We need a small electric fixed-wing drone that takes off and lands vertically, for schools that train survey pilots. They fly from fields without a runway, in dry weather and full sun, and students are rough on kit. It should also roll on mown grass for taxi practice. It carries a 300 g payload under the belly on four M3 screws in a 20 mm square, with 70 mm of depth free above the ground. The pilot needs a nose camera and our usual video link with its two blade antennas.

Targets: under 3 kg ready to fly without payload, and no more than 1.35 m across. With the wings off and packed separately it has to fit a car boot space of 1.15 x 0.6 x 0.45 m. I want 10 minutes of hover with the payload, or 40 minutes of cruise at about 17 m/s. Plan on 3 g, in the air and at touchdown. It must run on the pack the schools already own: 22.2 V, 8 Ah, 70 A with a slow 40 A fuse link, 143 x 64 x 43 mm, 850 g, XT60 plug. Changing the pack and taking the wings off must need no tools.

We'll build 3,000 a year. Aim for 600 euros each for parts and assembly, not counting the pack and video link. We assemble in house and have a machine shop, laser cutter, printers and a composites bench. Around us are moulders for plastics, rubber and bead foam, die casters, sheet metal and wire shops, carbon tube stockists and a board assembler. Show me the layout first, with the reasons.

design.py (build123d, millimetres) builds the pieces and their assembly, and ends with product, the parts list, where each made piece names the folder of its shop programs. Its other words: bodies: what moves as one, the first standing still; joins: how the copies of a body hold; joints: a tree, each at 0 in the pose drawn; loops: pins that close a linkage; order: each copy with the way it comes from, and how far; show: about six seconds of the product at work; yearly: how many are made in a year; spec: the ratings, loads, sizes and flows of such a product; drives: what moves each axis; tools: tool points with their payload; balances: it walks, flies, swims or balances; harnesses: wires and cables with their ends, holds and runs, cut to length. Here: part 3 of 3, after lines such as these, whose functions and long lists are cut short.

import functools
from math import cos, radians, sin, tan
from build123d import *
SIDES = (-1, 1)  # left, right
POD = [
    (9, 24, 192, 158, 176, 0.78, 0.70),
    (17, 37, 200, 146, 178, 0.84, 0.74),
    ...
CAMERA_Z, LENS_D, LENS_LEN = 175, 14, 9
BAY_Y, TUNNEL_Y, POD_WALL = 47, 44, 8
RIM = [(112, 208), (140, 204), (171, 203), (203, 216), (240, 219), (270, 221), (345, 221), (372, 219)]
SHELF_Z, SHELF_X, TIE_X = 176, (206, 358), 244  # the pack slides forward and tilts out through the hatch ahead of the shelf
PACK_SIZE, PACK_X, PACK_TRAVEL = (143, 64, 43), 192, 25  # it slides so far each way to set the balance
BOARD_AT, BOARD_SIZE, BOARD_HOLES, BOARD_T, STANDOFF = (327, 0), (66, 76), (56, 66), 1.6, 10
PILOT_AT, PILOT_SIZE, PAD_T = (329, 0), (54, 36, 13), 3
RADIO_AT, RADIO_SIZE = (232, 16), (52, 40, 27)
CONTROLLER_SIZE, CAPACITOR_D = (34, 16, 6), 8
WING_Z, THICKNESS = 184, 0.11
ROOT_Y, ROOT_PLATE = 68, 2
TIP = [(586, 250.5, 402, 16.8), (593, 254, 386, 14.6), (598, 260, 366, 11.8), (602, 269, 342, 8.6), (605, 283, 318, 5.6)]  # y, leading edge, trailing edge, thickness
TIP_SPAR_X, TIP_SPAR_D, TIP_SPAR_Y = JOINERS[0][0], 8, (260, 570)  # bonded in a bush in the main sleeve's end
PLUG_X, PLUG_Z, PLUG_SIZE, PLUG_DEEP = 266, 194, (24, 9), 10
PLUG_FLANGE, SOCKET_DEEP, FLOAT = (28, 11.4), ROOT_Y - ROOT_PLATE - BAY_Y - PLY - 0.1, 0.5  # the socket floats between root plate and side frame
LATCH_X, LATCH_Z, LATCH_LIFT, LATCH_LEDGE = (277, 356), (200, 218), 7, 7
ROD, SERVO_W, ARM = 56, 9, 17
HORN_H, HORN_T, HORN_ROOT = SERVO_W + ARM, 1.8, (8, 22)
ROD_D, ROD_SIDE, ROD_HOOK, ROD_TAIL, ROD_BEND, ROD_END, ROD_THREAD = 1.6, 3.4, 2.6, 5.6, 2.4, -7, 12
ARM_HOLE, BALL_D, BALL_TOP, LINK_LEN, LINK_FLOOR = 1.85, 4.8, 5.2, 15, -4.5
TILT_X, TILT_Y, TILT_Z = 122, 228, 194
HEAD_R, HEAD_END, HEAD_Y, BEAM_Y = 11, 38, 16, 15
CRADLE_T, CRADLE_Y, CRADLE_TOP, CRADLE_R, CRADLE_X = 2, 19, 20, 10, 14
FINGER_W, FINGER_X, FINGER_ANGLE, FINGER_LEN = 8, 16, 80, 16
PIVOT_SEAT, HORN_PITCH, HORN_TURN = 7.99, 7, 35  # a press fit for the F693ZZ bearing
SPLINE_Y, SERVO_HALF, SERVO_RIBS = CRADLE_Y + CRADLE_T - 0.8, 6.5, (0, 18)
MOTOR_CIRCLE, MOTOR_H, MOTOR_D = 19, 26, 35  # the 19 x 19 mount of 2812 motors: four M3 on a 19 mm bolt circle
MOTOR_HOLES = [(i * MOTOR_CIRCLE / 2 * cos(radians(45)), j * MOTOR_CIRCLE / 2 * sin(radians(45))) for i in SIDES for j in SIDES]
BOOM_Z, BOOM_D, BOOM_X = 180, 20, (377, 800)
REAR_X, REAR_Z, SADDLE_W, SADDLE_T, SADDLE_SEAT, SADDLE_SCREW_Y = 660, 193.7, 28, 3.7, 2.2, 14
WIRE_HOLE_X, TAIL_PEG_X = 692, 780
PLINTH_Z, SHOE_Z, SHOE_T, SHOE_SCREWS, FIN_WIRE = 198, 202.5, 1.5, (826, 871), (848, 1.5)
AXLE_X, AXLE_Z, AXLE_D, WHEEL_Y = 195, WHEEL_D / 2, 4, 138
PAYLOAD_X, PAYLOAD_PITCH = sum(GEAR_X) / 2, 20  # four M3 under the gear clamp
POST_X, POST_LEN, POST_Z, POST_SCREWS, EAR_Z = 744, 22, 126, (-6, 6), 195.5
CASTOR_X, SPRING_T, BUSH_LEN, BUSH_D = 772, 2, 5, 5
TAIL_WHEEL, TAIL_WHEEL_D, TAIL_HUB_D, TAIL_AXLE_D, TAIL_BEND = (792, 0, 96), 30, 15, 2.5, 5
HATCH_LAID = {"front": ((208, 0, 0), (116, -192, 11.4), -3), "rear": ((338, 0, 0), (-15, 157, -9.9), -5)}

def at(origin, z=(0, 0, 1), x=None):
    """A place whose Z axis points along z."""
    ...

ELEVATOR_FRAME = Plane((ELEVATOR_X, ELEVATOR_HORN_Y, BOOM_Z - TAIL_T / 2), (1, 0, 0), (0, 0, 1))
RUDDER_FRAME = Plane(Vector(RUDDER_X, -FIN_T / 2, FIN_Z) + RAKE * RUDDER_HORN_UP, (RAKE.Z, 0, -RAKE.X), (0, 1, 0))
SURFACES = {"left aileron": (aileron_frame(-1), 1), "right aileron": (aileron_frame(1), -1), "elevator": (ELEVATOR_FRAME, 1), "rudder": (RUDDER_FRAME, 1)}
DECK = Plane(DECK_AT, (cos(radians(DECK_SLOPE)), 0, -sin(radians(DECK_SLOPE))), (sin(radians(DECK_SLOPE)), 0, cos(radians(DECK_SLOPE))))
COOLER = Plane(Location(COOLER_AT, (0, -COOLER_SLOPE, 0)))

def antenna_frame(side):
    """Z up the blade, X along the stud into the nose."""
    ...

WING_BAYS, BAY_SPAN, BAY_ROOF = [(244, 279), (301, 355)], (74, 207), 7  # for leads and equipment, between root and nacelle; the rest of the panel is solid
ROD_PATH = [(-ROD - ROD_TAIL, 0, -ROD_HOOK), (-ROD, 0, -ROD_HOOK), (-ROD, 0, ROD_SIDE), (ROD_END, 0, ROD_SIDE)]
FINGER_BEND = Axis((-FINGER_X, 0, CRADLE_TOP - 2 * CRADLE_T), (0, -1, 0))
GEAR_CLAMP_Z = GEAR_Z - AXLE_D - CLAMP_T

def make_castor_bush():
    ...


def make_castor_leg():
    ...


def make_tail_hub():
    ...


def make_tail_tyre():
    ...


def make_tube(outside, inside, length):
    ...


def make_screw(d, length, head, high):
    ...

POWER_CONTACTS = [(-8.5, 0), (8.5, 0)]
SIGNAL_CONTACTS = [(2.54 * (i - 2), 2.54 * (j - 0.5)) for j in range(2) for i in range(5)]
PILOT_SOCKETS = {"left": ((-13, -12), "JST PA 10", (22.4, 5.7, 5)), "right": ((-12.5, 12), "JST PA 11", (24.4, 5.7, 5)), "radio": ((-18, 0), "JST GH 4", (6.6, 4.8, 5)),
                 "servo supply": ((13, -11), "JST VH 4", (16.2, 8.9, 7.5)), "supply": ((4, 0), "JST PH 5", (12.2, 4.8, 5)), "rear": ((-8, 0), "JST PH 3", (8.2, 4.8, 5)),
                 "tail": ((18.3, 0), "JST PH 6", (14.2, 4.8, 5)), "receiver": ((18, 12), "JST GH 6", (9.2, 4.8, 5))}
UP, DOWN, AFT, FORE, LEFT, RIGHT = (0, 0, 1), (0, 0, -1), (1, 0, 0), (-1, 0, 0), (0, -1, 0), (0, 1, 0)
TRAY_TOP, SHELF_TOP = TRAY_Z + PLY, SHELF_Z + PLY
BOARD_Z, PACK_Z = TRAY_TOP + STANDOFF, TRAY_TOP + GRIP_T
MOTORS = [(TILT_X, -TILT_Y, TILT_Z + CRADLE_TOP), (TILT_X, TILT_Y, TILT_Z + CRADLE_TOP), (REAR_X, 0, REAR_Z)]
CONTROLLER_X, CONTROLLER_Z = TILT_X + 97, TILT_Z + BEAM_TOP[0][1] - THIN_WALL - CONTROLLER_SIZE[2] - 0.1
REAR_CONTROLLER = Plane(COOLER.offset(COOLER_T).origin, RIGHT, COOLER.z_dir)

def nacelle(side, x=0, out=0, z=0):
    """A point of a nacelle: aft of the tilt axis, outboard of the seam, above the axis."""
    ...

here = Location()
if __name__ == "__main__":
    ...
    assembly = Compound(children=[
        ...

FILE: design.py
        *[at((POST_X + x, 0, POST_Z - SPRING_T), DOWN) * make_screw(2.2, 6.5, 4.2, 1.8) for x in POST_SCREWS],  # Arm screw
        Pos(CASTOR_X, 0, POST_Z - SPRING_T) * make_castor_bush(),  # Castor bush-1
        here * make_castor_leg(),  # Castor leg-1
        *[Pos(CASTOR_X, 0, z) * make_tube(6, TAIL_AXLE_D, 3.5) for z in (POST_Z - SPRING_T - BUSH_LEN - 3.55, POST_Z + 0.45)],  # Castor collar
        *[at(Vector(TAIL_WHEEL) + (0, way * 5.2, 0), (0, way, 0)) * make_tube(6, TAIL_AXLE_D, 3.5) for way in (1, -1)],  # Castor collar
        at(TAIL_WHEEL, RIGHT) * make_tail_hub(),  # Tail hub-1
        at(TAIL_WHEEL, RIGHT) * make_tail_tyre(),  # Tail tyre-1
    ])


# ---------------------------------------------------------------- wiring
# Rails
#   PACK, VBAT  22.2 V from the battery through its slow 40 A link, the XT60 pair (the only hard isolation) and the shunts: 30 A in hover with the payload, 56 A for seconds
#   DRIVE1 to 3 22.2 V through the 20 A fuses F2 to F4 and AWG16: 13.5 A at a rotor's rated torque; each speed controller limits itself to 18 A
#   +6VT        6 V, 5 A from U1 on the power board: both tilt servos, 1.5 A each at their rated torque and 2.5 A stalled
#   +6V         6 V, 5 A from U2: aileron, elevator and rudder servos, 0.6 A each at their rated torque and 1 A stalled
#   LIGHT       6 V through the 0.5 A fuse F5: wing tip lights
#   +5V         5 V, 2 A from U3: autopilot and satellite receiver
#   VRADIO      22.2 V through the 1 A fuse F1: radio, its fan, and by the radio's own 5 V the camera
# Loads
#   Front motors     speed controllers 1 and 2 in the nacelles, by the phase harnesses; supply from J2 and J3, throttle from the autopilot, by the root and wing harnesses
#   Rear motor       speed controller 3 on the cooling plate, by the rear phases in the boom; supply from J4
#   Tilt, ailerons   each servo has its driver and potentiometer inside; pulses from the autopilot, by the root and wing harnesses
#   Elevator, rudder likewise, by the tail harness in the boom, with a plug for each in the tail mount
#   Low battery      the autopilot reads VSENSE and ISENSE from the power board, and lands before the pack is deeply discharged
#   Stop             the pilot's kill switch reaches the autopilot by the radio link, and it cuts all three throttles

SERVO_NETS, SUPPLY_NETS = ["+6V", "GND", "+6VT", "GND"], ["+5V", "GND", "VSENSE", "ISENSE", "LIGHT"]
HOVER_AMPS = 9.5  # each drive in hover, with the payload
DRIVE_AMPS, PHASE_AMPS, TILT_AMPS, SERVO_AMPS = 13.5, 14.7, 1.5, 0.6  # at the rated torques; a motor gives 0.0136 N m an amp
PHASE_WIRES = [(net, f"AWG18 {colour} silicone", PHASE_AMPS) for net, colour in (("U", "red"), ("V", "yellow"), ("W", "blue"))]


def lead(copy, point, out, by="lead", **more):
    return {"on": copy, "by": by, "at": point, "out": out, **more}


def board_end(reference):
    return {"board": "Power board-1", "ref": reference, **({"keyed": "XT30 outlets are alike and interchangeable"} if reference in ("J2", "J3", "J4") else {})}


def pilot_end(name):
    (x, y), plug, _ = PILOT_SOCKETS[name]
    return lead("Autopilot-1", (PILOT_AT[0] + x, PILOT_AT[1] + y, SHELF_TOP + PAD_T + PILOT_SIZE[2]), UP, plug, row=AFT)


def root_end(copy, y, out, numbers):
    """Solder cups on the back of a wing connector: 1 to 10 for signals, servos and light, 11 and 12 for power."""
    cups = {str(k): Vector(PLUG_X + x, y, PLUG_Z + z) for k, (x, z) in enumerate(SIGNAL_CONTACTS + POWER_CONTACTS, 1) if k in numbers}
    return lead(copy, sum(cups.values(), Vector()) / len(cups), out, "solder", row=AFT, pins=cups, after=copy)


def stuck(by, on, point, along):
    return {"by": by, "on": on, "at": point, "along": along}


def in_boom(y):
    """Taped to the side of the boom's mouth, clear of the lock screw."""
    return stuck("tape", "Boom-1", (BOOM_X[0] + 5, y, BOOM_Z), AFT)


def run(start, points, end, **more):
    """One run, with the holds that stand among its lengths and points."""
    holds = {f"hold{k}": point for k, point in enumerate(points) if isinstance(point, dict)}
    return {"holds": holds, "runs": [{"via": [start, *[f"hold{k}" if isinstance(point, dict) else point for k, point in enumerate(points)], end], **more}]}


def inline(point, out, mate, by="servo 3", row=UP, **more):
    return {"by": by, "at": point, "out": out, "row": row, "mates": mate, **more}


def side_harnesses(n, side, hand):
    outward, inward, y = (0, side, 0), (0, -side, 0), side * TILT_Y
    controller, level, reach = f"Speed controller-{n}", CONTROLLER_Z + CONTROLLER_SIZE[2] / 2, CONTROLLER_SIZE[0] / 2
    frame, way = SURFACES[f"{hand.lower()} aileron"]
    finger = Vector(-cos(radians(FINGER_ANGLE)), 0, -sin(radians(FINGER_ANGLE)))
    tie = nacelle(side) + FINGER_BEND.position + Vector(finger.Z, 0, -finger.X) * 6.5 + finger * (FINGER_LEN - 3)
    tilt_plug, aileron_plug, step = nacelle(side, 68, -10.5, -1), (267.5, side * 335, 192.5), f"Surface servo-{n}"

    cups = root_wires(n)

    def dab(x, span, z, on=SURFACE_HOSTS[n - 1]):
        return stuck("glue", on, (x, side * span, z), outward)

    def wing_lead(name, end, points, wires):
        """A lead along the wing's channel, soldered to the root plug on the bench."""
        root = root_end(f"Root plug-{n}", side * (ROOT_Y - ROOT_PLATE + PLUG_DEEP), outward, [cup for cup, *_ in wires])
        return {"name": f"{hand} {name}", "after": step, "ends": {"root": root, "unit": end}, **run("root", points, "unit"),
                "wires": [[net, f"root.{cup}", f"unit.{k}", size, amps] for k, (cup, net, size, amps) in enumerate(wires, 1)]}

    return [
        {"name": f"{hand} root", "after": "Main joiner-1",
         "ends": {"root": root_end(f"Root socket-{n}", side * (ROOT_Y - ROOT_PLATE - SOCKET_DEEP), inward, range(1, 13)), "power": board_end(f"J{n + 1}"), "pilot": pilot_end(hand.lower())},
         "holds": {"fork": {"at": (PLUG_X + 1, side * 31, PLUG_Z), "along": inward}},
         "runs": [["root", 18, "fork"], ["fork", 75, (272, side * 17 - 2, 185), (288, side * 8 - 4, 175), (300, side * 6 - 5, 164), "power"], ["fork", 75, (275, side * 19, 202), (292, side * 15, 211), (308, side * 12, 213), "pilot"]],
         "wires": [[net, f"pilot.{cup}" if cup < 11 else f"power.{cup - 10}", f"root.{cup}", size, amps] for cup, net, size, amps in cups]},
        wing_lead("drive", lead(controller, (CONTROLLER_X + reach, y, level - 1), AFT, row=RIGHT, pitch=2.2),
                  [85, dab(261, 160, 194.2), 85, (261, side * 214, 191), (255, side * 226, 192)], [cups[k] for k in (10, 0, 1, 11)]),
        wing_lead("tilt lead", inline(tilt_plug, AFT, f"{hand} tilt servo.plug"),
                  [120, dab(266.5, 195, 195.4), 84, (264, side * 214, 192), (255, side * 219, 192), (230, side * 217.5, 192)], cups[2:5]),
        straight(f"{hand} tilt servo", step, {"plug": inline(tilt_plug, FORE, f"{hand} tilt lead.unit"), "servo": lead(f"Tilt servo-{n}", nacelle(side, 22.5, -5), AFT, row=UP, pitch=1.5)},
                 [33], [wire[1:] for wire in cups[2:5]]),
        wing_lead("aileron lead", inline(aileron_plug, inward, f"{hand} aileron servo.plug"), [105, dab(271, 180, 195.9), 111, (269, y, 192), dab(267.5, 290, 195.9), 32], cups[5:8]),
        straight(f"{hand} aileron servo", step, {"plug": inline(aileron_plug, outward, f"{hand} aileron lead.unit"),
                                                 "servo": lead(f"Surface servo-{n}", frame.from_local_coords((-ROD - 6, way * 22, SERVO_W - 3)), -frame.x_dir, row=UP, pitch=1.1)},
                 [70, (268, side * 362, 192), (280, side * 376, 188), (TIP_SPAR_X, side * 383, 187.5), (302, side * 385, 188)], [wire[1:] for wire in cups[5:8]]),
        wing_lead("tip light", lead(f"{hand} tip light-1", (TIP_SPAR_X, side * (TIP[-1][0] - 0.2), WING_Z + 1.2), inward, row=AFT, pitch=0.7),
                  [110, dab(WING_BAYS[0][1] - 0.9, 185, 188), 137, (274, side * 204, 188), (270, y, 188), dab(270.2, 320, 188), 100, (270, side * 364, 188), (284, side * 381, 187.5), (TIP_SPAR_X - 1, side * 390, 187.5),
                   dab(TIP_SPAR_X, 410, 188.3, f"Tip spar-{n}"), 110.3, dab(TIP_SPAR_X, 520, 188.3, f"Tip spar-{n}"), 85.5], [(9, "LIGHT", "AWG30 red", 0.05), (10, "GND", "AWG30 black", 0.05)]),
        straight(f"{hand} phases", f"Pivot screw-{n}", {"motor": lead(f"Motor base-{n}", nacelle(side, -12, 0, CRADLE_TOP + 2.5), FORE, row=RIGHT, pitch=2.4),
                                                        "drive": lead(controller, (CONTROLLER_X - reach, y, level - 0.2), FORE, "MR30", row=RIGHT)},
                 [29, nacelle(side, -20.5, 0, CRADLE_TOP + 1), {"tie": f"Cradle-{n}", "at": tie, "along": finger}, 133, nacelle(side, -14, 0, -18), nacelle(side, 14, 0, -21), nacelle(side, 40, 0, -17), nacelle(side, 54, 0, -5)], PHASE_WIRES),
    ]


def servo_wires(signal, rail="+6V", size="AWG26", amps=SERVO_AMPS):
    return [(signal, "AWG26 orange", 0.01), (rail, f"{size} red", amps), ("GND", f"{size} brown", amps)]


def root_wires(n):
    """Cup, net, wire and amps at a wing root."""
    wires = [("THROTTLE", "AWG26 white", 0.01), ("GND", "AWG26 black", 0.01), *servo_wires("TILT", "+6VT", "AWG24", TILT_AMPS), *servo_wires("AILERON"),
             ("LIGHT", "AWG26 yellow", 0.05), ("GND", "AWG26 black", 0.05), *drive_wires(n)]
    return [(cup, *wire) for cup, wire in enumerate(wires, 1)]


def drive_wires(n):
    return [("GND", "AWG16 black silicone", DRIVE_AMPS), (f"DRIVE{n}", "AWG16 red silicone", DRIVE_AMPS)]


def straight(name, after, ends, points, wires, **more):
    """A lead from one end to the other, pin for pin."""
    a, b = ends
    return {"name": name, "after": after, "ends": ends, **run(a, points, b, **more), "wires": [[net, f"{a}.{k}", f"{b}.{k}", size, amps] for k, (net, size, amps) in enumerate(wires, 1)]}


def ready_made(name, ends, points, kind, d):
    a, b = ends
    return {"name": name, "after": "@nose", "ends": ends, **run(a, points, b), "cables": [{"kind": kind, "d": d, "from": a, "to": b, "amps": 0.1}]}


def radio_end(way, along, by, **more):
    """A socket on the radio's side or back; its front stays bare for the pack to pass."""
    x, y = (way[0] * RADIO_SIZE[0] / 2, along) if way[0] else (along, way[1] * RADIO_SIZE[1] / 2)
    return lead("Radio-1", (RADIO_AT[0] + x, RADIO_AT[1] + y, SHELF_TOP + 11), way, by, **{"row": RIGHT if way[0] else AFT, **more})


def on_wall(side, x, y, z):
    """Taped to the pod's wall, outside the pack's width."""
    return stuck("tape", f"{HANDS[side > 0][2]} pod half-1", (x, side * y, z), AFT)


def rear_end(x, y, by="lead", **more):
    """Leads or the socket on an end (x) or a side (y) of the rear speed controller."""
    frame, (length, width, height) = REAR_CONTROLLER, CONTROLLER_SIZE
    return lead("Speed controller-3", frame.from_local_coords((x * length / 2, y * width / 2, height / 2)), frame.x_dir * x + frame.y_dir * y, by, row=frame.y_dir if x else frame.x_dir, **more)


def tail_plug(name, out, mate):
    """The two servo plugs lie side by side in the boom's tail end."""
    return inline((BOOM_X[1] - 4, 2.5 if name == "elevator" else -2.5, BOOM_Z), out, mate, keyed="the elevator's lead ends in pins and the rudder's in sockets")


SURFACE_HOSTS = ["Left wing-1", "Right wing-1", "Tailplane-1", "Fin-1"]
HANDS = [(1, -1, "Left"), (2, 1, "Right")]  # copy number, side, name

INLET_MOUTH, PHASE_MOUTH = (168, 18, 192), (364, 27, 148)  # both pairs hang on their leads, where fingers can pinch them
PHASE_BED = (WIRE_HOLE_X + 7.5, 0, BOOM_Z + 7)  # silicone beds the rear motor's lead in the boom's slot, off the cut edge and out of the blades' reach
PACK_WIRES = [("PACK", "AWG12 red silicone", 3 * HOVER_AMPS + 1), ("GND", "AWG12 black silicone", 3 * HOVER_AMPS + 1)]
HARNESSES = [
    *[harness for hand in HANDS for harness in side_harnesses(*hand)],
    straight("Battery lead", "Battery strap-2", {"pack": lead("Battery-1", (PACK_X - 64, 0, PACK_Z + PACK_SIZE[2]), UP, row=RIGHT, pitch=5), "plug": inline(INLET_MOUTH, FORE, "Inlet.plug", "XT60", RIGHT)},
             [55, (134, 8, 187)], PACK_WIRES),
    straight("Inlet", "Side frame-2", {"plug": inline(INLET_MOUTH, AFT, "Battery lead.plug", "XT60", RIGHT), "board": {**board_end("J1"), "after": "Power board-1"}},
             [90, (196, 30, 187), (205, 41, 176), {"tie": "Shelf-1", "at": (TIE_X, 41, 170.5), "along": AFT}, 90, (282, 40, 168), (297, 28, 158)], PACK_WIRES),
    straight("Servo supply", "@shelf", {"board": board_end("J5"), "pilot": pilot_end("servo supply")}, [95, (341, -33, 175), (342, -32, 203), (342, -22, 215)],
             [(net, f"AWG20 {colour} silicone", amps) for net, colour, amps in zip(SERVO_NETS, ("red", "black", "orange", "black"), [4 * SERVO_AMPS] * 2 + [2 * TILT_AMPS] * 2)]),
    straight("Autopilot supply", "@shelf", {"board": board_end("J7"), "pilot": pilot_end("supply")}, [110, (332, -27, 175), (331, -25, 203), (331, -11, 215)],
             [(net, f"AWG26 {colour}", amps) for net, colour, amps in zip(SUPPLY_NETS, ("red", "black", "green", "white", "yellow"), (0.4, 0.5, 0.01, 0.01, 0.1))]),
    straight("Rear supply", "@cooler", {"board": board_end("J4"), "drive": rear_end(-1, 0, pitch=3.2)}, [135, (312, -18, 167), (345, -14, 160), (370, -26, 142), (378, -31, 122)], drive_wires(3)),
    straight("Rear throttle", "@cooler", {"pilot": pilot_end("rear"), "drive": lead("Speed controller-3", REAR_CONTROLLER.from_local_coords((-4, 0, CONTROLLER_SIZE[2])), COOLER.z_dir, row=RIGHT, pitch=1.1)},
             [66, (325, 4, 209), (334, 20, 207), (336, 26, 190), stuck("tape", "Shelf-1", (336, 24, SHELF_Z + 1), DOWN), 92, (340, 22, 164), (368, 4, 148)], [("THROTTLE", "AWG26 white", 0.01), ("GND", "AWG26 black", 0.01)]),
    straight("Rear controller", "@cooler", {"drive": rear_end(1, 0, "solder", pitch=3, after="Speed controller-3"), "plug": inline(PHASE_MOUTH, DOWN, "Rear phases.plug", "MR30", RIGHT)}, [38, (376, 28, 120)], PHASE_WIRES),
    straight("Radio supply", "@shelf", {"board": board_end("J6"), "radio": radio_end(AFT, -4, "JST GH 2")}, [95, (315, 24, 160), (294, 18, 174), (276, 12, 190)], [("VRADIO", "AWG26 red", 0.3), ("GND", "AWG26 black", 0.3)]),
    straight("Radio link", "Main joiner-1", {"radio": radio_end(AFT, -13, "JST GH 4"), "pilot": pilot_end("radio")}, [66, (274, 6, 197), (290, 7, 205), (305, 3, 208)],
             [("RC", "AWG28 white", 0.01), ("TX>RX", "AWG28 yellow", 0.01), ("RX>TX", "AWG28 green", 0.01), ("GND", "AWG28 black", 0.01)]),
    straight("Receiver", "Main joiner-1", {"receiver": lead("Satellite receiver-1", DECK.from_local_coords((-4, 6, -8)), -DECK.z_dir, row=RIGHT, pitch=0.9), "pilot": pilot_end("receiver")},
             [120, (432, 12, 199), (401, 17, 201), (370, 15, 207), (354, 12, 209)],
             [(net, f"AWG28 {colour}", 0.06) for net, colour in (("+5V", "red"), ("RX>TX", "green"), ("TX>RX", "yellow"), ("SCL", "blue"), ("SDA", "white"), ("GND", "black"))]),
    straight("Rear phases", "Saddle screw-2", {"motor": lead("Motor base-3", (REAR_X + 12, 0, REAR_Z + 2.5), AFT, row=RIGHT, pitch=2.4), "plug": inline(PHASE_MOUTH, UP, "Rear controller.plug", "MR30", RIGHT, after="@tail")},
             [34, (WIRE_HOLE_X - 3, 0, 196), stuck("glue", "Boom-1", PHASE_BED, DOWN), 326, (WIRE_HOLE_X - 4, 0, 180), (600, 4, 178), (420, 5.5, 180), in_boom(5.8), 50, (366, 11, 180), (364, 24, 172)], PHASE_WIRES, cover="braid"),
    {"name": "Tail", "after": "Saddle screw-2",
     "ends": {"pilot": {**pilot_end("tail"), "after": "@tail"}, **{name: tail_plug(name, FORE, f"{name.title()} servo.plug") for name in ("elevator", "rudder")}},
     "holds": {"mouth": in_boom(-7.3), "fork": {"at": (BOOM_X[1] - 45, 0, 177), "along": AFT}},
     "runs": [{"via": ["pilot", 88, (349, -5, 209), (353, -21, 203), (356, -23, 187), (366, -11, 181), "mouth", 380, (420, -6.5, 179), (600, -4, 175), (WIRE_HOLE_X, -3, 174), "fork"], "cover": "twisted"},
              ["fork", 29, "elevator"], ["fork", 29, "rudder"]],
     "wires": [[net, f"pilot.{3 * j + k}", f"{name}.{k}", size, amps] for j, name in enumerate(("elevator", "rudder")) for k, (net, size, amps) in enumerate(servo_wires(name.upper()), 1)]},
    straight("Elevator servo", "@tailplane", {"plug": tail_plug("elevator", AFT, "Tail.elevator"), "servo": lead("Surface servo-3", ELEVATOR_FRAME.from_local_coords((-ROD - 6, 19, SERVO_W)), FORE, row=UP, pitch=1.1)},
             [31, (824, 6, 179)], servo_wires("ELEVATOR")),
    straight("Rudder servo", "@fin", {"plug": {**tail_plug("rudder", AFT, "Tail.rudder"), "after": "@fin seat"},
                                      "servo": lead("Surface servo-4", RUDDER_FRAME.from_local_coords((-ROD - 3, 25, SERVO_W + 0.5)), RUDDER_FRAME.y_dir, row=RUDDER_FRAME.x_dir, pitch=1.1)},
             [100, (820, -5, 174), (831, -4, 175), (833, 0, 186), (838, 1, 192), (*FIN_WIRE, 199), (FIN_WIRE[0], 2, 214)], servo_wires("RUDDER")),
    # The three leads of the nose have a loop in the cap, which lets it be drawn clear of its latches
    straight("Camera", "@nose", {"camera": lead("Camera-1", (POD[0][0] + LENS_LEN + 16, 0, CAMERA_Z + 6), AFT, row=RIGHT, pitch=0.9), "radio": radio_end(LEFT, -19, "JST GH 3")},
             [130, (42, 8, 190), (46, 16, 196), (54, 4, 198), (56, -24, 194), (74, -35, 188), on_wall(-1, 104, TUNNEL_Y - 1.2, 184), 78, on_wall(-1, 180, BAY_Y - 1.2, 194), 65, (206, -38, 191)],
             [("CAM5V", "AWG28 red", 0.2), ("GND", "AWG28 black", 0.2), ("VIDEO", "AWG28 yellow", 0.01)]),
    *[ready_made(f"{hand} antenna", {"stud": lead(f"Antenna-{n}", antenna_frame(side).from_local_coords((15, 0, 0)), antenna_frame(side).x_dir), "radio": radio_end((0, side, 0), 4, "U.FL", exit=FORE, row=UP)},
                 [120, (68, side * 26, 206), (52, side * 22, 203), (48, side * 34, 198), (70, side * 36, 193), on_wall(side, 104, TUNNEL_Y - 0.8, 194), 77, on_wall(side, 180, BAY_Y - 0.8, 199), 60 if side > 0 else 85, (212, side * 41, 196)], "coax", 1.4)
      for n, side, hand in HANDS],
]

# ---------------------------------------------------------------- product

FOAM, BLACK, RED, WHITE = "#4b4e53 foam", "#1b1c1e plastic", "#c81e32 plastic", "#e8e8ea plastic"
NYLON = "PA6-GF30"
SURFACE_PIECES = ["Left aileron-1", "Right aileron-1", "Elevator-1", "Rudder-1"]
TAPES = ["Aileron tape-1", "Aileron tape-2", "Elevator tape-1", "Rudder tape-1"]
THROWS = [20, 20, 20, 25]
ROTORS = ["left rotor", "right rotor", "rear rotor"]
PROPELLERS = ["Clockwise propeller-1", "Anticlockwise propeller-1", "Clockwise propeller-2"]
MOTOR = "brushless outrunner motor 2812, 700 rpm/V, 22.2 V 500 W"
TILT_SERVO = "metal-gear digital servo 29 x 13 x 27 with two ball bearings, 6 V, 1.2 N m"  # its front lug is trimmed off; ribs, the gear boss and the rear lug hold it
SERVO = "metal-gear digital micro servo 23 x 12 x 25, 6 V, 0.3 N m"
BEARING = "flanged ball bearing F693ZZ 3 x 8 x 4"
BALL_LINK = "ball link 4.8 for an M1.6 rod and an M2 screw"


def copies(name, *numbers):
    return [f"{name}-{n}" for n in numbers]


def made(material, finish, *names, **more):
    return {name: {"folder": name.lower().replace(" ", "_"), "material": material, "finish": finish, **more} for name in names}


def unit(name, finish, grams, material=None, **more):
    return {"bought": name, "finish": finish, "grams": grams, **({"material": material} if material else {}), **more}


def standard(name, *pieces):
    return {piece: {"bought": name, "finish": "stainless steel"} for piece in pieces}


def thread(d, pitch, start, end, male=False):
    return {"male": male, "d": d, "pitch": pitch, "from": start, "to": end}


def hinge(name, on, point, axis, **more):
    return {"name": name, "type": "hinge", "on": on, "moves": name, "at": point, "axis": axis, **more}


def put(names, way=None, travel=40, **more):
    return {"put": [names] if isinstance(names, str) else names, **({"from": way, "travel": travel} if way else {}), **more}


def group(name, *steps):
    return {"group": name, "steps": list(steps)}


def hatch_joint(hatch):
    middle, (dx, dy, dz), turn = HATCH_LAID[hatch]
    lever = 1 / tan(radians(turn) / 2)
    centre = (middle[0] + (dx - dy * lever) / 2, (dy + dx * lever) / 2, RIM[-1][1])
    return {"name": f"{hatch} hatch", "type": "turn-slide", "on": "airframe", "moves": f"{hatch} hatch", "at": centre, "axis": UP, "range": {"slide": [min(0, -dz), 60], "turn": [0, -turn]}, "loose": True}


def surface_joints(k, name):
    frame = SURFACES[name][0]
    return [
        hinge(name, "airframe", frame.origin, frame.y_dir, range=[-THROWS[k], THROWS[k]], flexes=TAPES[k]),
        hinge(f"{name} arm", "airframe", frame.from_local_coords((-ROD, 0, SERVO_W)), frame.y_dir),
        hinge(f"{name} rod", f"{name} arm", frame.from_local_coords((-ROD, 0, HORN_H)), frame.y_dir),
    ]


def motor_steps(n, screws):
    return [put([f"Motor base-{n}", f"Motor stator-{n}", f"Motor bell-{n}"], UP), put(screws, DOWN, 12)]


def linkage_steps(n):
    """The bare rod is hooked into the servo arm and swung aft; the ball link is screwed on, then bolted to the horn."""
    frame, way = list(SURFACES.values())[n - 1]
    return [put(f"Pushrod-{n}", in_place="threaded"), put([f"Link socket-{n}", f"Link ball-{n}"], frame.x_dir, 12), put(f"Link screw-{n}", frame.y_dir * -way, 15), put(f"Link nut-{n}", frame.y_dir * way, 6)]


def wing_steps(n, side, hand):
    out, inward = (0, side, 0), (0, -side, 0)
    both = (2 * n - 1, 2 * n)
    return [
        group(f"{hand} head cover", put(f"Head cover-{n}"), put(f"Pivot nut-{n}", out)),
        group(f"{hand} cradle", put(f"Cradle-{n}"), *motor_steps(n, copies("Front motor screw", *range(4 * n - 3, 4 * n + 1)))),
        group(f"{hand} spar", put(f"Main sleeve-{n}"), put(f"Spar bush-{n}", out, 60), put(f"Tip spar-{n}", out, 60)),
        group(f"{hand} nacelle", put(f"{hand} outer nacelle-1"), put(f"{hand} inner nacelle-1", inward), put(f"Speed controller-{n}", DOWN),
              put([f"Tilt servo-{n}", f"Tilt spline-{n}"], inward), put(f"Lug screw-{n}", inward),
              put(f"@{hand} head cover", inward), put(copies("Shell screw", *both), out), put(f"Disc horn-{n}", out), put(f"@{hand} cradle", path=[(0, side * (CRADLE_T + 0.3), 0), (0, 0, 40)]), put(f"Spline screw-{n}", out),
              put(copies("Disc screw", *both), out), put(f"Pivot spacer-{n}", inward), put([f"Pivot outer ring-{n}", f"Pivot inner ring-{n}"], inward), put(f"Pivot screw-{n}", inward),
              put(f"@{hand} spar", out, 200), put(f"Rear sleeve-{n}", inward, 50)),
        group(f"{hand} wing root", put(f"Root plug-{n}"), put(f"Root plate-{n + 2}", inward), put(copies("Wing pin", *both), out)),
        group(f"{hand} wing", put(f"{hand} wing-1"), put(f"@{hand} nacelle", DOWN, 90), put(f"@{hand} wing root", inward), put(f"{hand} tip light-1", (-1, side, 0)),
              put([f"Surface servo-{n}", f"Servo arm-{n}"], DOWN), put(f"Inner channel cover-{n}", DOWN), put(f"Outer channel cover-{n}", DOWN),
              put(f"{hand} aileron-1", UP), put(f"Aileron tape-{n}", DOWN), put(f"Horn-{n}", UP), *linkage_steps(n)),
        put(f"@{hand} wing", out, 300, aside={f"{hand} wing latch-1": (0, 0, LATCH_LIFT)}),
    ]


def wheel_steps(n, side, hand):
    out = (0, side, 0)
    return [
        group(f"{hand} wheel", put(f"Hub half-{2 * n - 1}"), put(f"Tyre-{n}", out), put(f"Hub half-{2 * n}", out)),
        put(f"Wheel collar-{2 * n - 1}", out, 50), put(f"@{hand} wheel", out, 50), put(f"Wheel collar-{2 * n}", out),
    ]


def side_joins(n, side, hand):
    pod, wing, outer, inner = f"{hand} pod half-1", f"{hand} wing-1", f"{hand} outer nacelle-1", f"{hand} inner nacelle-1"
    glued = [
        *[(pod, other) for other in (f"Side frame-{n}", f"Pod stiffener-{n}", f"Root plate-{n}", f"Nose latch-{n}", "Boom collar-1", "Receiver cover-1", "Cooling plate-1", *copies("Rim magnet", n, n + 2, n + 4))],
        *[(f"Side frame-{n}", other) for other in ("Tray-1", "Shelf-1", "Bulkhead-1", "Battery stop-1", "Gear seat-1")],
        *[(wing, other) for other in (f"Root plate-{n + 2}", f"Main sleeve-{n}", f"Rear sleeve-{n}", f"Tip spar-{n}", f"Inner channel cover-{n}", f"Outer channel cover-{n}", f"{hand} tip light-1", outer, inner)],
        *[(f"Root plate-{n + 2}", other) for other in (f"Root plug-{n}", *copies("Wing pin", 2 * n - 1, 2 * n))],
        (f"Main sleeve-{n}", f"Spar bush-{n}"), (f"Spar bush-{n}", f"Tip spar-{n}"), ("Tray-1", f"Grip strip-{n}"), (outer, inner), (outer, f"Speed controller-{n}"),
        *[(piece, f"{sleeve} sleeve-{n}") for piece in (outer, inner, f"Root plate-{n + 2}") for sleeve in ("Main", "Rear")],
        ("Nose cap-1", f"Antenna-{n}"),  # the stud's well is filled with epoxy while the cap stands on its nose
        (f"Antenna-{n}", f"Antenna tape-{n}"),
        ("Front hatch-1", f"Hatch magnet-{n}"), ("Front hatch-1", f"Hatch magnet-{n + 2}"), ("Rear hatch-1", f"Hatch magnet-{n + 4}"),
        (f"Hub half-{2 * n - 1}", f"Hub half-{2 * n}"), (f"Hub half-{2 * n - 1}", f"Tyre-{n}"), (f"Hub half-{2 * n}", f"Tyre-{n}"),
    ]
    return [
        *[[a, b, "glue"] for a, b in glued],
        *[[f"{hand} wing latch-1", pin, "snap"] for pin in copies("Wing pin", 2 * n - 1, 2 * n)],
        ["Nose cap-1", f"Nose latch-{n}", "snap"],
        *[[f"Gear binding-{n}", wire, "solder"] for wire in ("Gear leg-1", "Gear brace-1")],
        [f"Pivot outer ring-{n}", f"Cradle-{n}", "press"],  # up to its flange, where the pivot screw keeps it
        [f"Disc horn-{n}", f"Tilt spline-{n}", "press"],  # pushed on a 25-tooth spline whose teeth aren't drawn
    ]


def hatches(lift=None, home=False):
    return {f"{name} hatch.{way}": value for name, (_, shift, turn) in HATCH_LAID.items() for way, value in (("slide", -shift[2] if lift is None else lift), ("turn", -turn * home))}


def flight(seconds, front, rear, tilts=(0, 0), roll=0, pitch=0, yaw=0):
    turns = dict(zip(ROTORS, (-360 * front, 360 * front, -360 * rear)))
    return {"move": {**turns, "left tilt": tilts[0], "right tilt": tilts[1], **dict(zip(SURFACES, (roll, -roll, pitch, yaw)))}, "seconds": seconds, "steady": True}


SHOW = [
    {"move": hatches(50), "seconds": 0.3}, {"move": hatches(50, True), "seconds": 0.5}, {"move": hatches(home=True), "seconds": 0.3},
    flight(0.8, 2, 2), flight(0.5, 4, 4, (15, -15)), flight(0.6, 6, 6, (-15, 15)), flight(0.8, 9, 9, (45, 45)), flight(0.8, 12, 10, (90, 90)),
    flight(0.6, 14, 10, (90, 90), 20, -20, 25), flight(0.8, 17, 10, (90, 90), -20, 20, -25), flight(0.5, 19, 10, (90, 90)),
]

product = {
    "name": "Tilt-rotor VTOL fixed-wing drone, 1.2 m span",
    "yearly": 3000,
    "pieces": {
        **made("foam", FOAM, "Left pod half", "Right pod half", "Front hatch", "Rear hatch", "Left wing", "Right wing", "Left aileron", "Right aileron",
               "Inner channel cover", "Outer channel cover", "Tailplane", "Elevator", "Fin", "Rudder"),
        **made("foam", "#222222 foam", "Tyre", "Tail tyre", "Damping pad"),
        **made("rubber NR", "black rubber", "Grip strip"),
        **made("plywood", "#2b2926 paint", "Side frame", "Tray", "Shelf", "Bulkhead", "Battery stop"),
        **made("ASA", "#74777c plastic", "Nose cap"),
        **made("ASA", BLACK, "Receiver cover", "Upper tail mount", "Lower tail mount", "Fin shoe"),
        **made("ASA", BLACK, "Nose latch", flexible=True),
        **made("ASA", "#3a3c40 plastic", "Root plate"),
        **made("ASA", WHITE, "Hub half", "Tail hub"),
        **made("ABS", BLACK, "Boom collar"),
        **made("PA6", BLACK, "Hatch latch", "Horn"),
        **made("PA6", RED, "Left wing latch", "Right wing latch", "Fin key"),
        **made(NYLON, BLACK, "Left outer nacelle", "Left inner nacelle", "Right outer nacelle", "Right inner nacelle", "Head cover", "Motor saddle", "Saddle cap",
               "Gear seat", "Gear clamp", "Tail wheel post", "Boom socket"),
        **made("aluminium 5052-H32", "#1e1f21 anodised", "Cradle", "Cooling plate"),
        **made("aluminium 6061-T6", "aluminium", "Wing pin"),
        **made("stainless steel 304", "stainless steel", "Pushrod", threads=[thread(ROD_D, 0.35, (ROD_END - ROD_THREAD, 0, ROD_SIDE), ROD_PATH[-1], True)]),
        **made("stainless spring steel 301", "stainless steel", "Gear leg", "Gear brace", "Castor leg", "Castor arm"),
        **made("brass C360", "brass", "Castor bush"),
        **made("FR4", "black", "Power board"),
        "Boom": unit("carbon tube 20 x 18 x 423, ground to 19.9, drilled and slotted", BLACK, 38.7, "carbon fibre"),
        "Main joiner": unit("carbon tube 12 x 10 x 519, ground to 11.9", BLACK, 26.9, "carbon fibre"),
        "Rear joiner": unit("carbon tube 10 x 9 x 500, roll-wrapped, ground to 9.9", BLACK, 10.4, "carbon fibre"),
        "Main sleeve": unit("carbon tube 13 x 12 x 229, roll-wrapped", BLACK, 7, "carbon fibre"),
        "Rear sleeve": unit("carbon tube 11 x 10 x 184, roll-wrapped", BLACK, 4.7, "carbon fibre"),
        "Tip spar": unit("carbon tube 8 x 7 x 310, ground to 7.9", BLACK, 5.2, "carbon fibre"),
        "Spar bush": unit("carbon tube 12 x 8 x 35, ground to 11.9", BLACK, 3.3, "carbon fibre"),
        "Tailplane stiffener": unit("carbon bar 3 x 3 x 440", BLACK, 6, "carbon fibre"),
        "Pod stiffener": unit("carbon bar 3 x 3 x 138", BLACK, 2, "carbon fibre"),
        "Fin stiffener": unit("carbon bar 3 x 3 x 135", BLACK, 2, "carbon fibre"),
        **{name: unit("woven polyester hinge tape 16 x 0.2, two strips", FOAM, 2, "PET", flexible=True) for name in ("Aileron tape", "Elevator tape", "Rudder tape")},
        **{f"{hand} propeller": unit(f"glass-nylon propeller 9 x 5 inch, {hand.lower()}, balanced, 5 mm bore", "#9aa3ad plastic", 10, NYLON) for hand in ("Clockwise", "Anticlockwise")},
        "Motor base": unit(MOTOR, BLACK, 12, "aluminium", threads=[thread(3, 0.5, (x, y, 0), (x, y, 4.5)) for x, y in MOTOR_HOLES]),
        "Motor stator": unit(MOTOR, "copper", 36),
        "Motor bell": unit(MOTOR, BLACK, 28, "steel", threads=[thread(5, 0.8, (0, 0, MOTOR_H + 5), (0, 0, MOTOR_H + 15), True)]),
        "Speed controller": unit("brushless speed controller 40 A 26 V with current limiter and 470 uF polymer input capacitor, sleeved", BLACK, 11),
        "Tilt servo": unit(TILT_SERVO, BLACK, 24),
        "Tilt spline": unit(TILT_SERVO, "steel", 1, threads=[thread(2.5, 0.45, (0, 0, SPLINE_Y), (0, 0, 13))]),
        "Disc horn": unit("25-tooth disc servo horn 19 mm", BLACK, 2, "aluminium", threads=[thread(2, 0.4, (s * HORN_PITCH, 0, CRADLE_Y), (s * HORN_PITCH, 0, HEAD_Y + 0.3)) for s in SIDES]),
        "Pivot outer ring": unit(BEARING, "steel", 0.6),
        "Pivot inner ring": unit(BEARING, "steel", 0.3),
        "Pivot spacer": unit("spacer 3.1 x 4.5 x 1.8", "aluminium", 0.1, "aluminium"),
        "Surface servo": unit(SERVO, BLACK, 12),
        "Servo arm": unit(SERVO, WHITE, 1),
        "Link socket": unit(BALL_LINK, BLACK, 0.2, "PA6", threads=[thread(ROD_D, 0.35, (-LINK_LEN, 0, ROD_SIDE), (LINK_FLOOR, 0, ROD_SIDE))]),
        "Link ball": unit(BALL_LINK, "nickel", 0.4, "brass"),
        "Root plug": unit("wing connector plug, 2 x 30 A and 10 x 3 A", BLACK, 4),
        "Root socket": unit("floating wing connector socket, 2 x 30 A and 10 x 3 A", BLACK, 4),
        "Battery": unit("lithium-ion battery 6S2P of 21700 cells, 22.2 V 8000 mAh 70 A, with slow 40 A fuse link and XT60 lead", "#17565a plastic", 850),
        "Battery strap": unit("hook-and-loop strap 20 x 300", "black fabric", 4, "fabric", flexible=True),
        "Autopilot": unit("VTOL autopilot with gyros, accelerometers, barometer and nine outputs, 5 V 1.5 W", BLACK, 30),
        "Radio": unit("control and video link with fan, 12 to 26 V 6 W", "#22262e plastic", 70),
        "Satellite receiver": unit("GNSS receiver with compass, 5 V 0.3 W", BLACK, 14),
        "Camera": unit("19 mm camera, 5 V 1 W", BLACK, 9),
        "Antenna": unit("blade antenna 2.4 GHz with stud and coaxial lead", "#2a2a28 plastic", 14),
        "Antenna tape": unit("clear self-adhesive PVC tape, wound", "#d5d9d6 plastic", 3, "PVC"),
        "Left tip light": unit("flexible LED strip in a PVC sheath, red, 6 V 0.3 W", "#f04a22 plastic", 1, "PVC"),
        "Right tip light": unit("flexible LED strip in a PVC sheath, green, 6 V 0.3 W", "#2c7a4a plastic", 1, "PVC"),
        "Standoff": unit("aluminium standoff M3 x 10, tapped through", "aluminium", 0.5, "aluminium", threads=[thread(3, 0.5, (0, 0, 0), (0, 0, STANDOFF))]),
        "Gear binding": unit("tinned copper binding wire 0.5, wound", "tin", 1.4, "copper"),
        "Deck stud": unit("self-adhesive rubber stud 6 x 4", "black rubber", 0.1, "rubber"),
        "Payload insert": {"bought": "INSERT M3x4"},
        "Wheel collar": unit("wheel collar clamp 4 mm with grub screw", "nickel", 1.8),
        "Castor collar": unit("wheel collar clamp 2.5 mm with grub screw", "blackened steel", 0.7),
        **{name: {"bought": "MAGNET 6x3"} for name in ("Rim magnet", "Hatch magnet")},
        "Propeller nut": {"bought": "ISO7040 M5", "finish": "#b0182e paint"},
        # Screws in metal threads are set with medium thread locker
        **standard("ISO7380 M3x6", "Board screw", "Front motor screw", "Rear motor screw"),
        **standard("ISO7380 M3x10", "Pivot screw"),
        **standard("ISO4032 M3", "Pivot nut"),
        **standard("ISO4762 M3x35", "Boom lock screw"),
        **standard("ISO10511 M3", "Boom lock nut"),
        **standard("ISO7045 M2x10", "Link screw"),
        **standard("ISO10511 M2", "Link nut"),
        **standard("ISO4762 M2.5x6", "Spline screw"),
        **standard("ISO7045 M2x4", "Disc screw"),
        **standard("ISO4762 M2x10", "Post screw"),
        **standard("ISO4032 M2", "Post nut"),
        **standard("TAPPING 2.2x6.5", "Lug screw", "Arm screw"),
        **standard("TAPPING 2.2x9.5", "Mount screw"),
        **standard("TAPPING 2.2x16", "Shoe screw"),
        **standard("TAPPING 2.2x25", "Shell screw"),
        **standard("TAPPING 2.9x13", "Saddle screw"),
        **standard("TAPPING 2.9x16", "Gear screw"),
    },
    "bodies": {
        "airframe": [],
        **{f"{hand.lower()} tilt": [f"{name}-{n}" for name in ("Cradle", "Tilt spline", "Disc horn", "Spline screw", "Pivot outer ring", "Motor base", "Motor stator")]
           + copies("Disc screw", 2 * n - 1, 2 * n) + copies("Front motor screw", *range(4 * n - 3, 4 * n + 1)) for n, _, hand in HANDS},
        **{name: [f"Motor bell-{k + 1}", PROPELLERS[k], f"Propeller nut-{k + 1}"] for k, name in enumerate(ROTORS)},
        **{name: [SURFACE_PIECES[k], *[f"{piece}-{k + 1}" for piece in ("Horn", "Link ball", "Link screw", "Link nut")]] for k, name in enumerate(SURFACES)},
        **{f"{name} arm": [f"Servo arm-{k + 1}"] for k, name in enumerate(SURFACES)},
        **{f"{name} rod": [f"Pushrod-{k + 1}", f"Link socket-{k + 1}"] for k, name in enumerate(SURFACES)},
        **{f"{hand.lower()} wheel": [f"Tyre-{n}", *copies("Hub half", 2 * n - 1, 2 * n)] for n, _, hand in HANDS},
        "castor": ["Castor leg-1", *copies("Castor collar", 1, 2, 3, 4)],
        "tail wheel": ["Tail hub-1", "Tail tyre-1"],
        "front hatch": ["Front hatch-1", "Hatch latch-1", *copies("Hatch magnet", 1, 2, 3, 4)],
        "rear hatch": ["Rear hatch-1", *copies("Hatch magnet", 5, 6)],
    },
    # EPP is primed and bonded with contact adhesive: so are the channel covers and the hinge tapes. The rear speed controller sits in thermal adhesive.
    "joins": [
        *[join for hand in HANDS for join in side_joins(*hand)],
        *[[a, b, "glue"] for k in range(4) for a, b in ((TAPES[k], SURFACE_HOSTS[k]), (TAPES[k], SURFACE_PIECES[k]), (f"Horn-{k + 1}", SURFACE_PIECES[k]), (f"Surface servo-{k + 1}", SURFACE_HOSTS[k]))],
        *[[f"{a}-1", f"{b}-1", "glue"] for a, b in (
            ("Left pod half", "Right pod half"), ("Boom socket", "Bulkhead"), ("Gear seat", "Tray"), ("Damping pad", "Shelf"), ("Autopilot", "Damping pad"), ("Radio", "Shelf"),
            ("Satellite receiver", "Receiver cover"), ("Camera", "Nose cap"), ("Hatch latch", "Front hatch"), ("Tailplane stiffener", "Tailplane"),
            ("Fin stiffener", "Fin"), ("Fin", "Fin shoe"), ("Tail tyre", "Tail hub"), ("Lower tail mount", "Boom"), ("Deck stud", "Right pod half"))],
        ["Speed controller-3", "Cooling plate-1", "glue"],
        ["Boom socket-1", "Boom-1", "clamp"],
        ["Boom lock nut-1", "Boom socket-1", "press"],
        *[[insert, "Gear clamp-1", "press"] for insert in copies("Payload insert", 1, 2, 3, 4)],
        *[[band, "Battery-1", "tie"] for band in copies("Battery strap", 1, 2)],  # drawn tight and shut by hook and loop
        *[[band, "Tray-1", "linked"] for band in copies("Battery strap", 1, 2)],  # threaded through the tray's slots
        ["Motor saddle-1", "Boom-1", "clamp"],
        ["Tail wheel post-1", "Boom-1", "clamp"],
        ["Gear clamp-1", "Gear leg-1", "clamp"],
        ["Gear clamp-1", "Gear brace-1", "clamp"],
        ["Gear brace-1", "Gear leg-1", "solder"],  # silver-bearing soft solder, through the bindings
        ["Castor bush-1", "Castor arm-1", "press"],
        *[[collar, "Gear leg-1", "clamp"] for collar in copies("Wheel collar", 1, 2, 3, 4)],  # all collars grip by a grub screw that isn't drawn
        *[[collar, "Castor leg-1", "clamp"] for collar in copies("Castor collar", 1, 2, 3, 4)],
    ],
    "joints": [
        *[hinge(f"{hand.lower()} tilt", "airframe", nacelle(side), LEFT, range=[-15, 90]) for _, side, hand in HANDS],  # 0 is hover, 90 cruise
        *[hinge(name, on, place, UP) for name, on, place in zip(ROTORS, ("left tilt", "right tilt", "airframe"), MOTORS)],
        *[joint for k, name in enumerate(SURFACES) for joint in surface_joints(k, name)],
        *[hinge(f"{hand.lower()} wheel", "airframe", (AXLE_X, side * WHEEL_Y, AXLE_Z), RIGHT) for _, side, hand in HANDS],
        hinge("castor", "airframe", (CASTOR_X, 0, POST_Z), UP),
        hinge("tail wheel", "castor", TAIL_WHEEL, RIGHT),
        hatch_joint("front"),
        hatch_joint("rear"),
    ],
    "loops": [{"between": [f"{name} rod", name], "at": frame.from_local_coords((0, 0, HORN_H)), "axis": frame.y_dir} for name, (frame, _) in SURFACES.items()],
    "drives": [
        *[{"joint": f"{hand.lower()} tilt", "by": [f"Tilt servo-{n}", f"Tilt spline-{n}"], "rated": 0.7, "peak": 1.2, "speed": 400} for n, _, hand in HANDS],
        *[{"joint": name, "by": [f"Motor stator-{k + 1}", f"Motor bell-{k + 1}"], "rated": 0.2, "peak": 0.3, "speed": 84000} for k, name in enumerate(ROTORS)],
        *[{"joint": name, "by": [f"Surface servo-{k + 1}", f"Servo arm-{k + 1}"], "rated": 0.3, "peak": 0.45, "speed": 325} for k, name in enumerate(SURFACES)],
    ],
    "tools": [{"on": "Gear clamp-1", "at": (PAYLOAD_X, 0, GEAR_CLAMP_Z), "payload_kg": 0.3}],  # under the belly; sliding the pack 20 mm aft keeps the balance
    "balances": True,  # it flies; on the ground it sits back on its tail wheel
    "harnesses": HARNESSES,
    "order": [
        group("tray", put("Tray-1"), put(copies("Standoff", 1, 2, 3, 4), UP), put(copies("Board screw", 1, 2, 3, 4), DOWN), put("Power board-1", UP), put(copies("Board screw", 5, 6, 7, 8), UP), put("Gear seat-1", DOWN), put(copies("Grip strip", 1, 2), UP)),
        group("shelf", put("Shelf-1"), put(["Damping pad-1", "Radio-1"], UP), put("Autopilot-1", UP)),
        group("bulkhead", put("Bulkhead-1"), put("Boom socket-1", FORE, 60), put("Boom lock nut-1", FORE, 20)),
        group("cooler", put("Cooling plate-1"), put("Speed controller-3", COOLER.z_dir)),
        put("Left pod half-1"),
        put(["Side frame-1", "Pod stiffener-1", "Nose latch-1", "Boom collar-1"], RIGHT, 80),
        put("@tray", RIGHT, 80), put("Battery stop-1", RIGHT, 120), put("@shelf", RIGHT, 120), put("@bulkhead", RIGHT, 80), put("@cooler", RIGHT, 80),
        put("Side frame-2", RIGHT), group("right half", put("Right pod half-1"), put(["Pod stiffener-2", "Nose latch-2"], LEFT, 80)), put("@right half", RIGHT, 80),
        *[step for n, side, hand in HANDS for step in (group(f"{hand} pod root", put(f"Root socket-{n}"), put(f"Root plate-{n}", (0, side, 0))), put(f"@{hand} pod root", (0, side, 0)))],
        put(copies("Rim magnet", *range(1, 7)), UP),
        group("receiver", put("Receiver cover-1"), put("Satellite receiver-1", DOWN)), put("@receiver", DECK.z_dir), put("Deck stud-1", DECK.z_dir),
        group("rear drive", put("Motor saddle-1"), *motor_steps(3, copies("Rear motor screw", 1, 2, 3, 4))),
        group("small wheel", put("Tail hub-1"), put("Tail tyre-1", LEFT)),
        group("castor leg", put("Castor leg-1"), put("Castor collar-1", UP), put("Castor collar-3", LEFT), put("@small wheel", LEFT), put("Castor collar-4", LEFT)),
        group("tail gear", put("Tail wheel post-1"), put("Castor arm-1", DOWN), put(copies("Arm screw", 1, 2), DOWN), put("Castor bush-1", DOWN), put("@castor leg", DOWN), put("Castor collar-2", UP)),
        group("tailplane", put("Tailplane-1"), put("Tailplane stiffener-1", DOWN), put(["Surface servo-3", "Servo arm-3"], UP), put("Elevator-1", AFT, 60), put("Elevator tape-1", DOWN), put("Horn-3", UP)),
        group("fin", put("Fin-1"), put("Fin stiffener-1", RIGHT), put(["Surface servo-4", "Servo arm-4"], RIGHT), put("Rudder-1", AFT), put("Rudder tape-1", LEFT), put("Horn-4", RIGHT), *linkage_steps(4)),
        group("fin seat", put("Upper tail mount-1"), put("Fin key-1", UP), put("Fin shoe-1", UP), put(copies("Shoe screw", 1, 2), DOWN), put("@fin", UP)),
        group("tail", put("Boom-1"), put("@rear drive", UP), put("Saddle cap-1", DOWN), put(copies("Saddle screw", 1, 2), DOWN),
              put("@tail gear", AFT, 100), put(copies("Post screw", 1, 2), LEFT), put(copies("Post nut", 1, 2), RIGHT),
              put("Lower tail mount-1", DOWN, 20), put("@tailplane", UP), put("@fin seat", UP), put(copies("Mount screw", 1, 2, 3, 4), DOWN, 25),
              *linkage_steps(3)),
        put("@tail", AFT, 170), put("Boom lock screw-1", UP, 50),
        group("legs", put("Gear leg-1"), put("Gear brace-1", AFT), put(copies("Gear binding", 1, 2), in_place="wound")), put("@legs", DOWN),
        group("gear clamp", put("Gear clamp-1"), put(copies("Payload insert", 1, 2, 3, 4), DOWN)), put("@gear clamp", DOWN), put(copies("Gear screw", 1, 2, 3, 4), DOWN),
        *[step for hand in HANDS for step in wheel_steps(*hand)],
        put(["Left wing latch-1", "Right wing latch-1"], UP, 60), put(["Main joiner-1", "Rear joiner-1"], RIGHT, 450),
        *[step for hand in HANDS for step in wing_steps(*hand)],
        put("Battery-1", FORE, 200), put(copies("Battery strap", 1, 2), in_place="threaded"),
        group("nose", put("Nose cap-1"), put("Camera-1", AFT, 100), *[put(f"Antenna-{n}", -antenna_frame(side).x_dir) for n, side, _ in HANDS], put(copies("Antenna tape", 1, 2), in_place="wound")),
        put("@nose", FORE, 60),
        put(PROPELLERS, UP), put(copies("Propeller nut", 1, 2, 3), UP),
        group("front hatch", put("Front hatch-1"), put("Hatch latch-1", UP, 70), put(copies("Hatch magnet", 1, 2, 3, 4), DOWN)), put("@front hatch", UP),
        group("rear hatch", put("Rear hatch-1"), put(copies("Hatch magnet", 5, 6), DOWN)), put("@rear hatch", UP),
    ],
    "show": SHOW,
    "spec": {"grams": 2600, "size": [1010, 1200, None], "volts": 22.2},
}
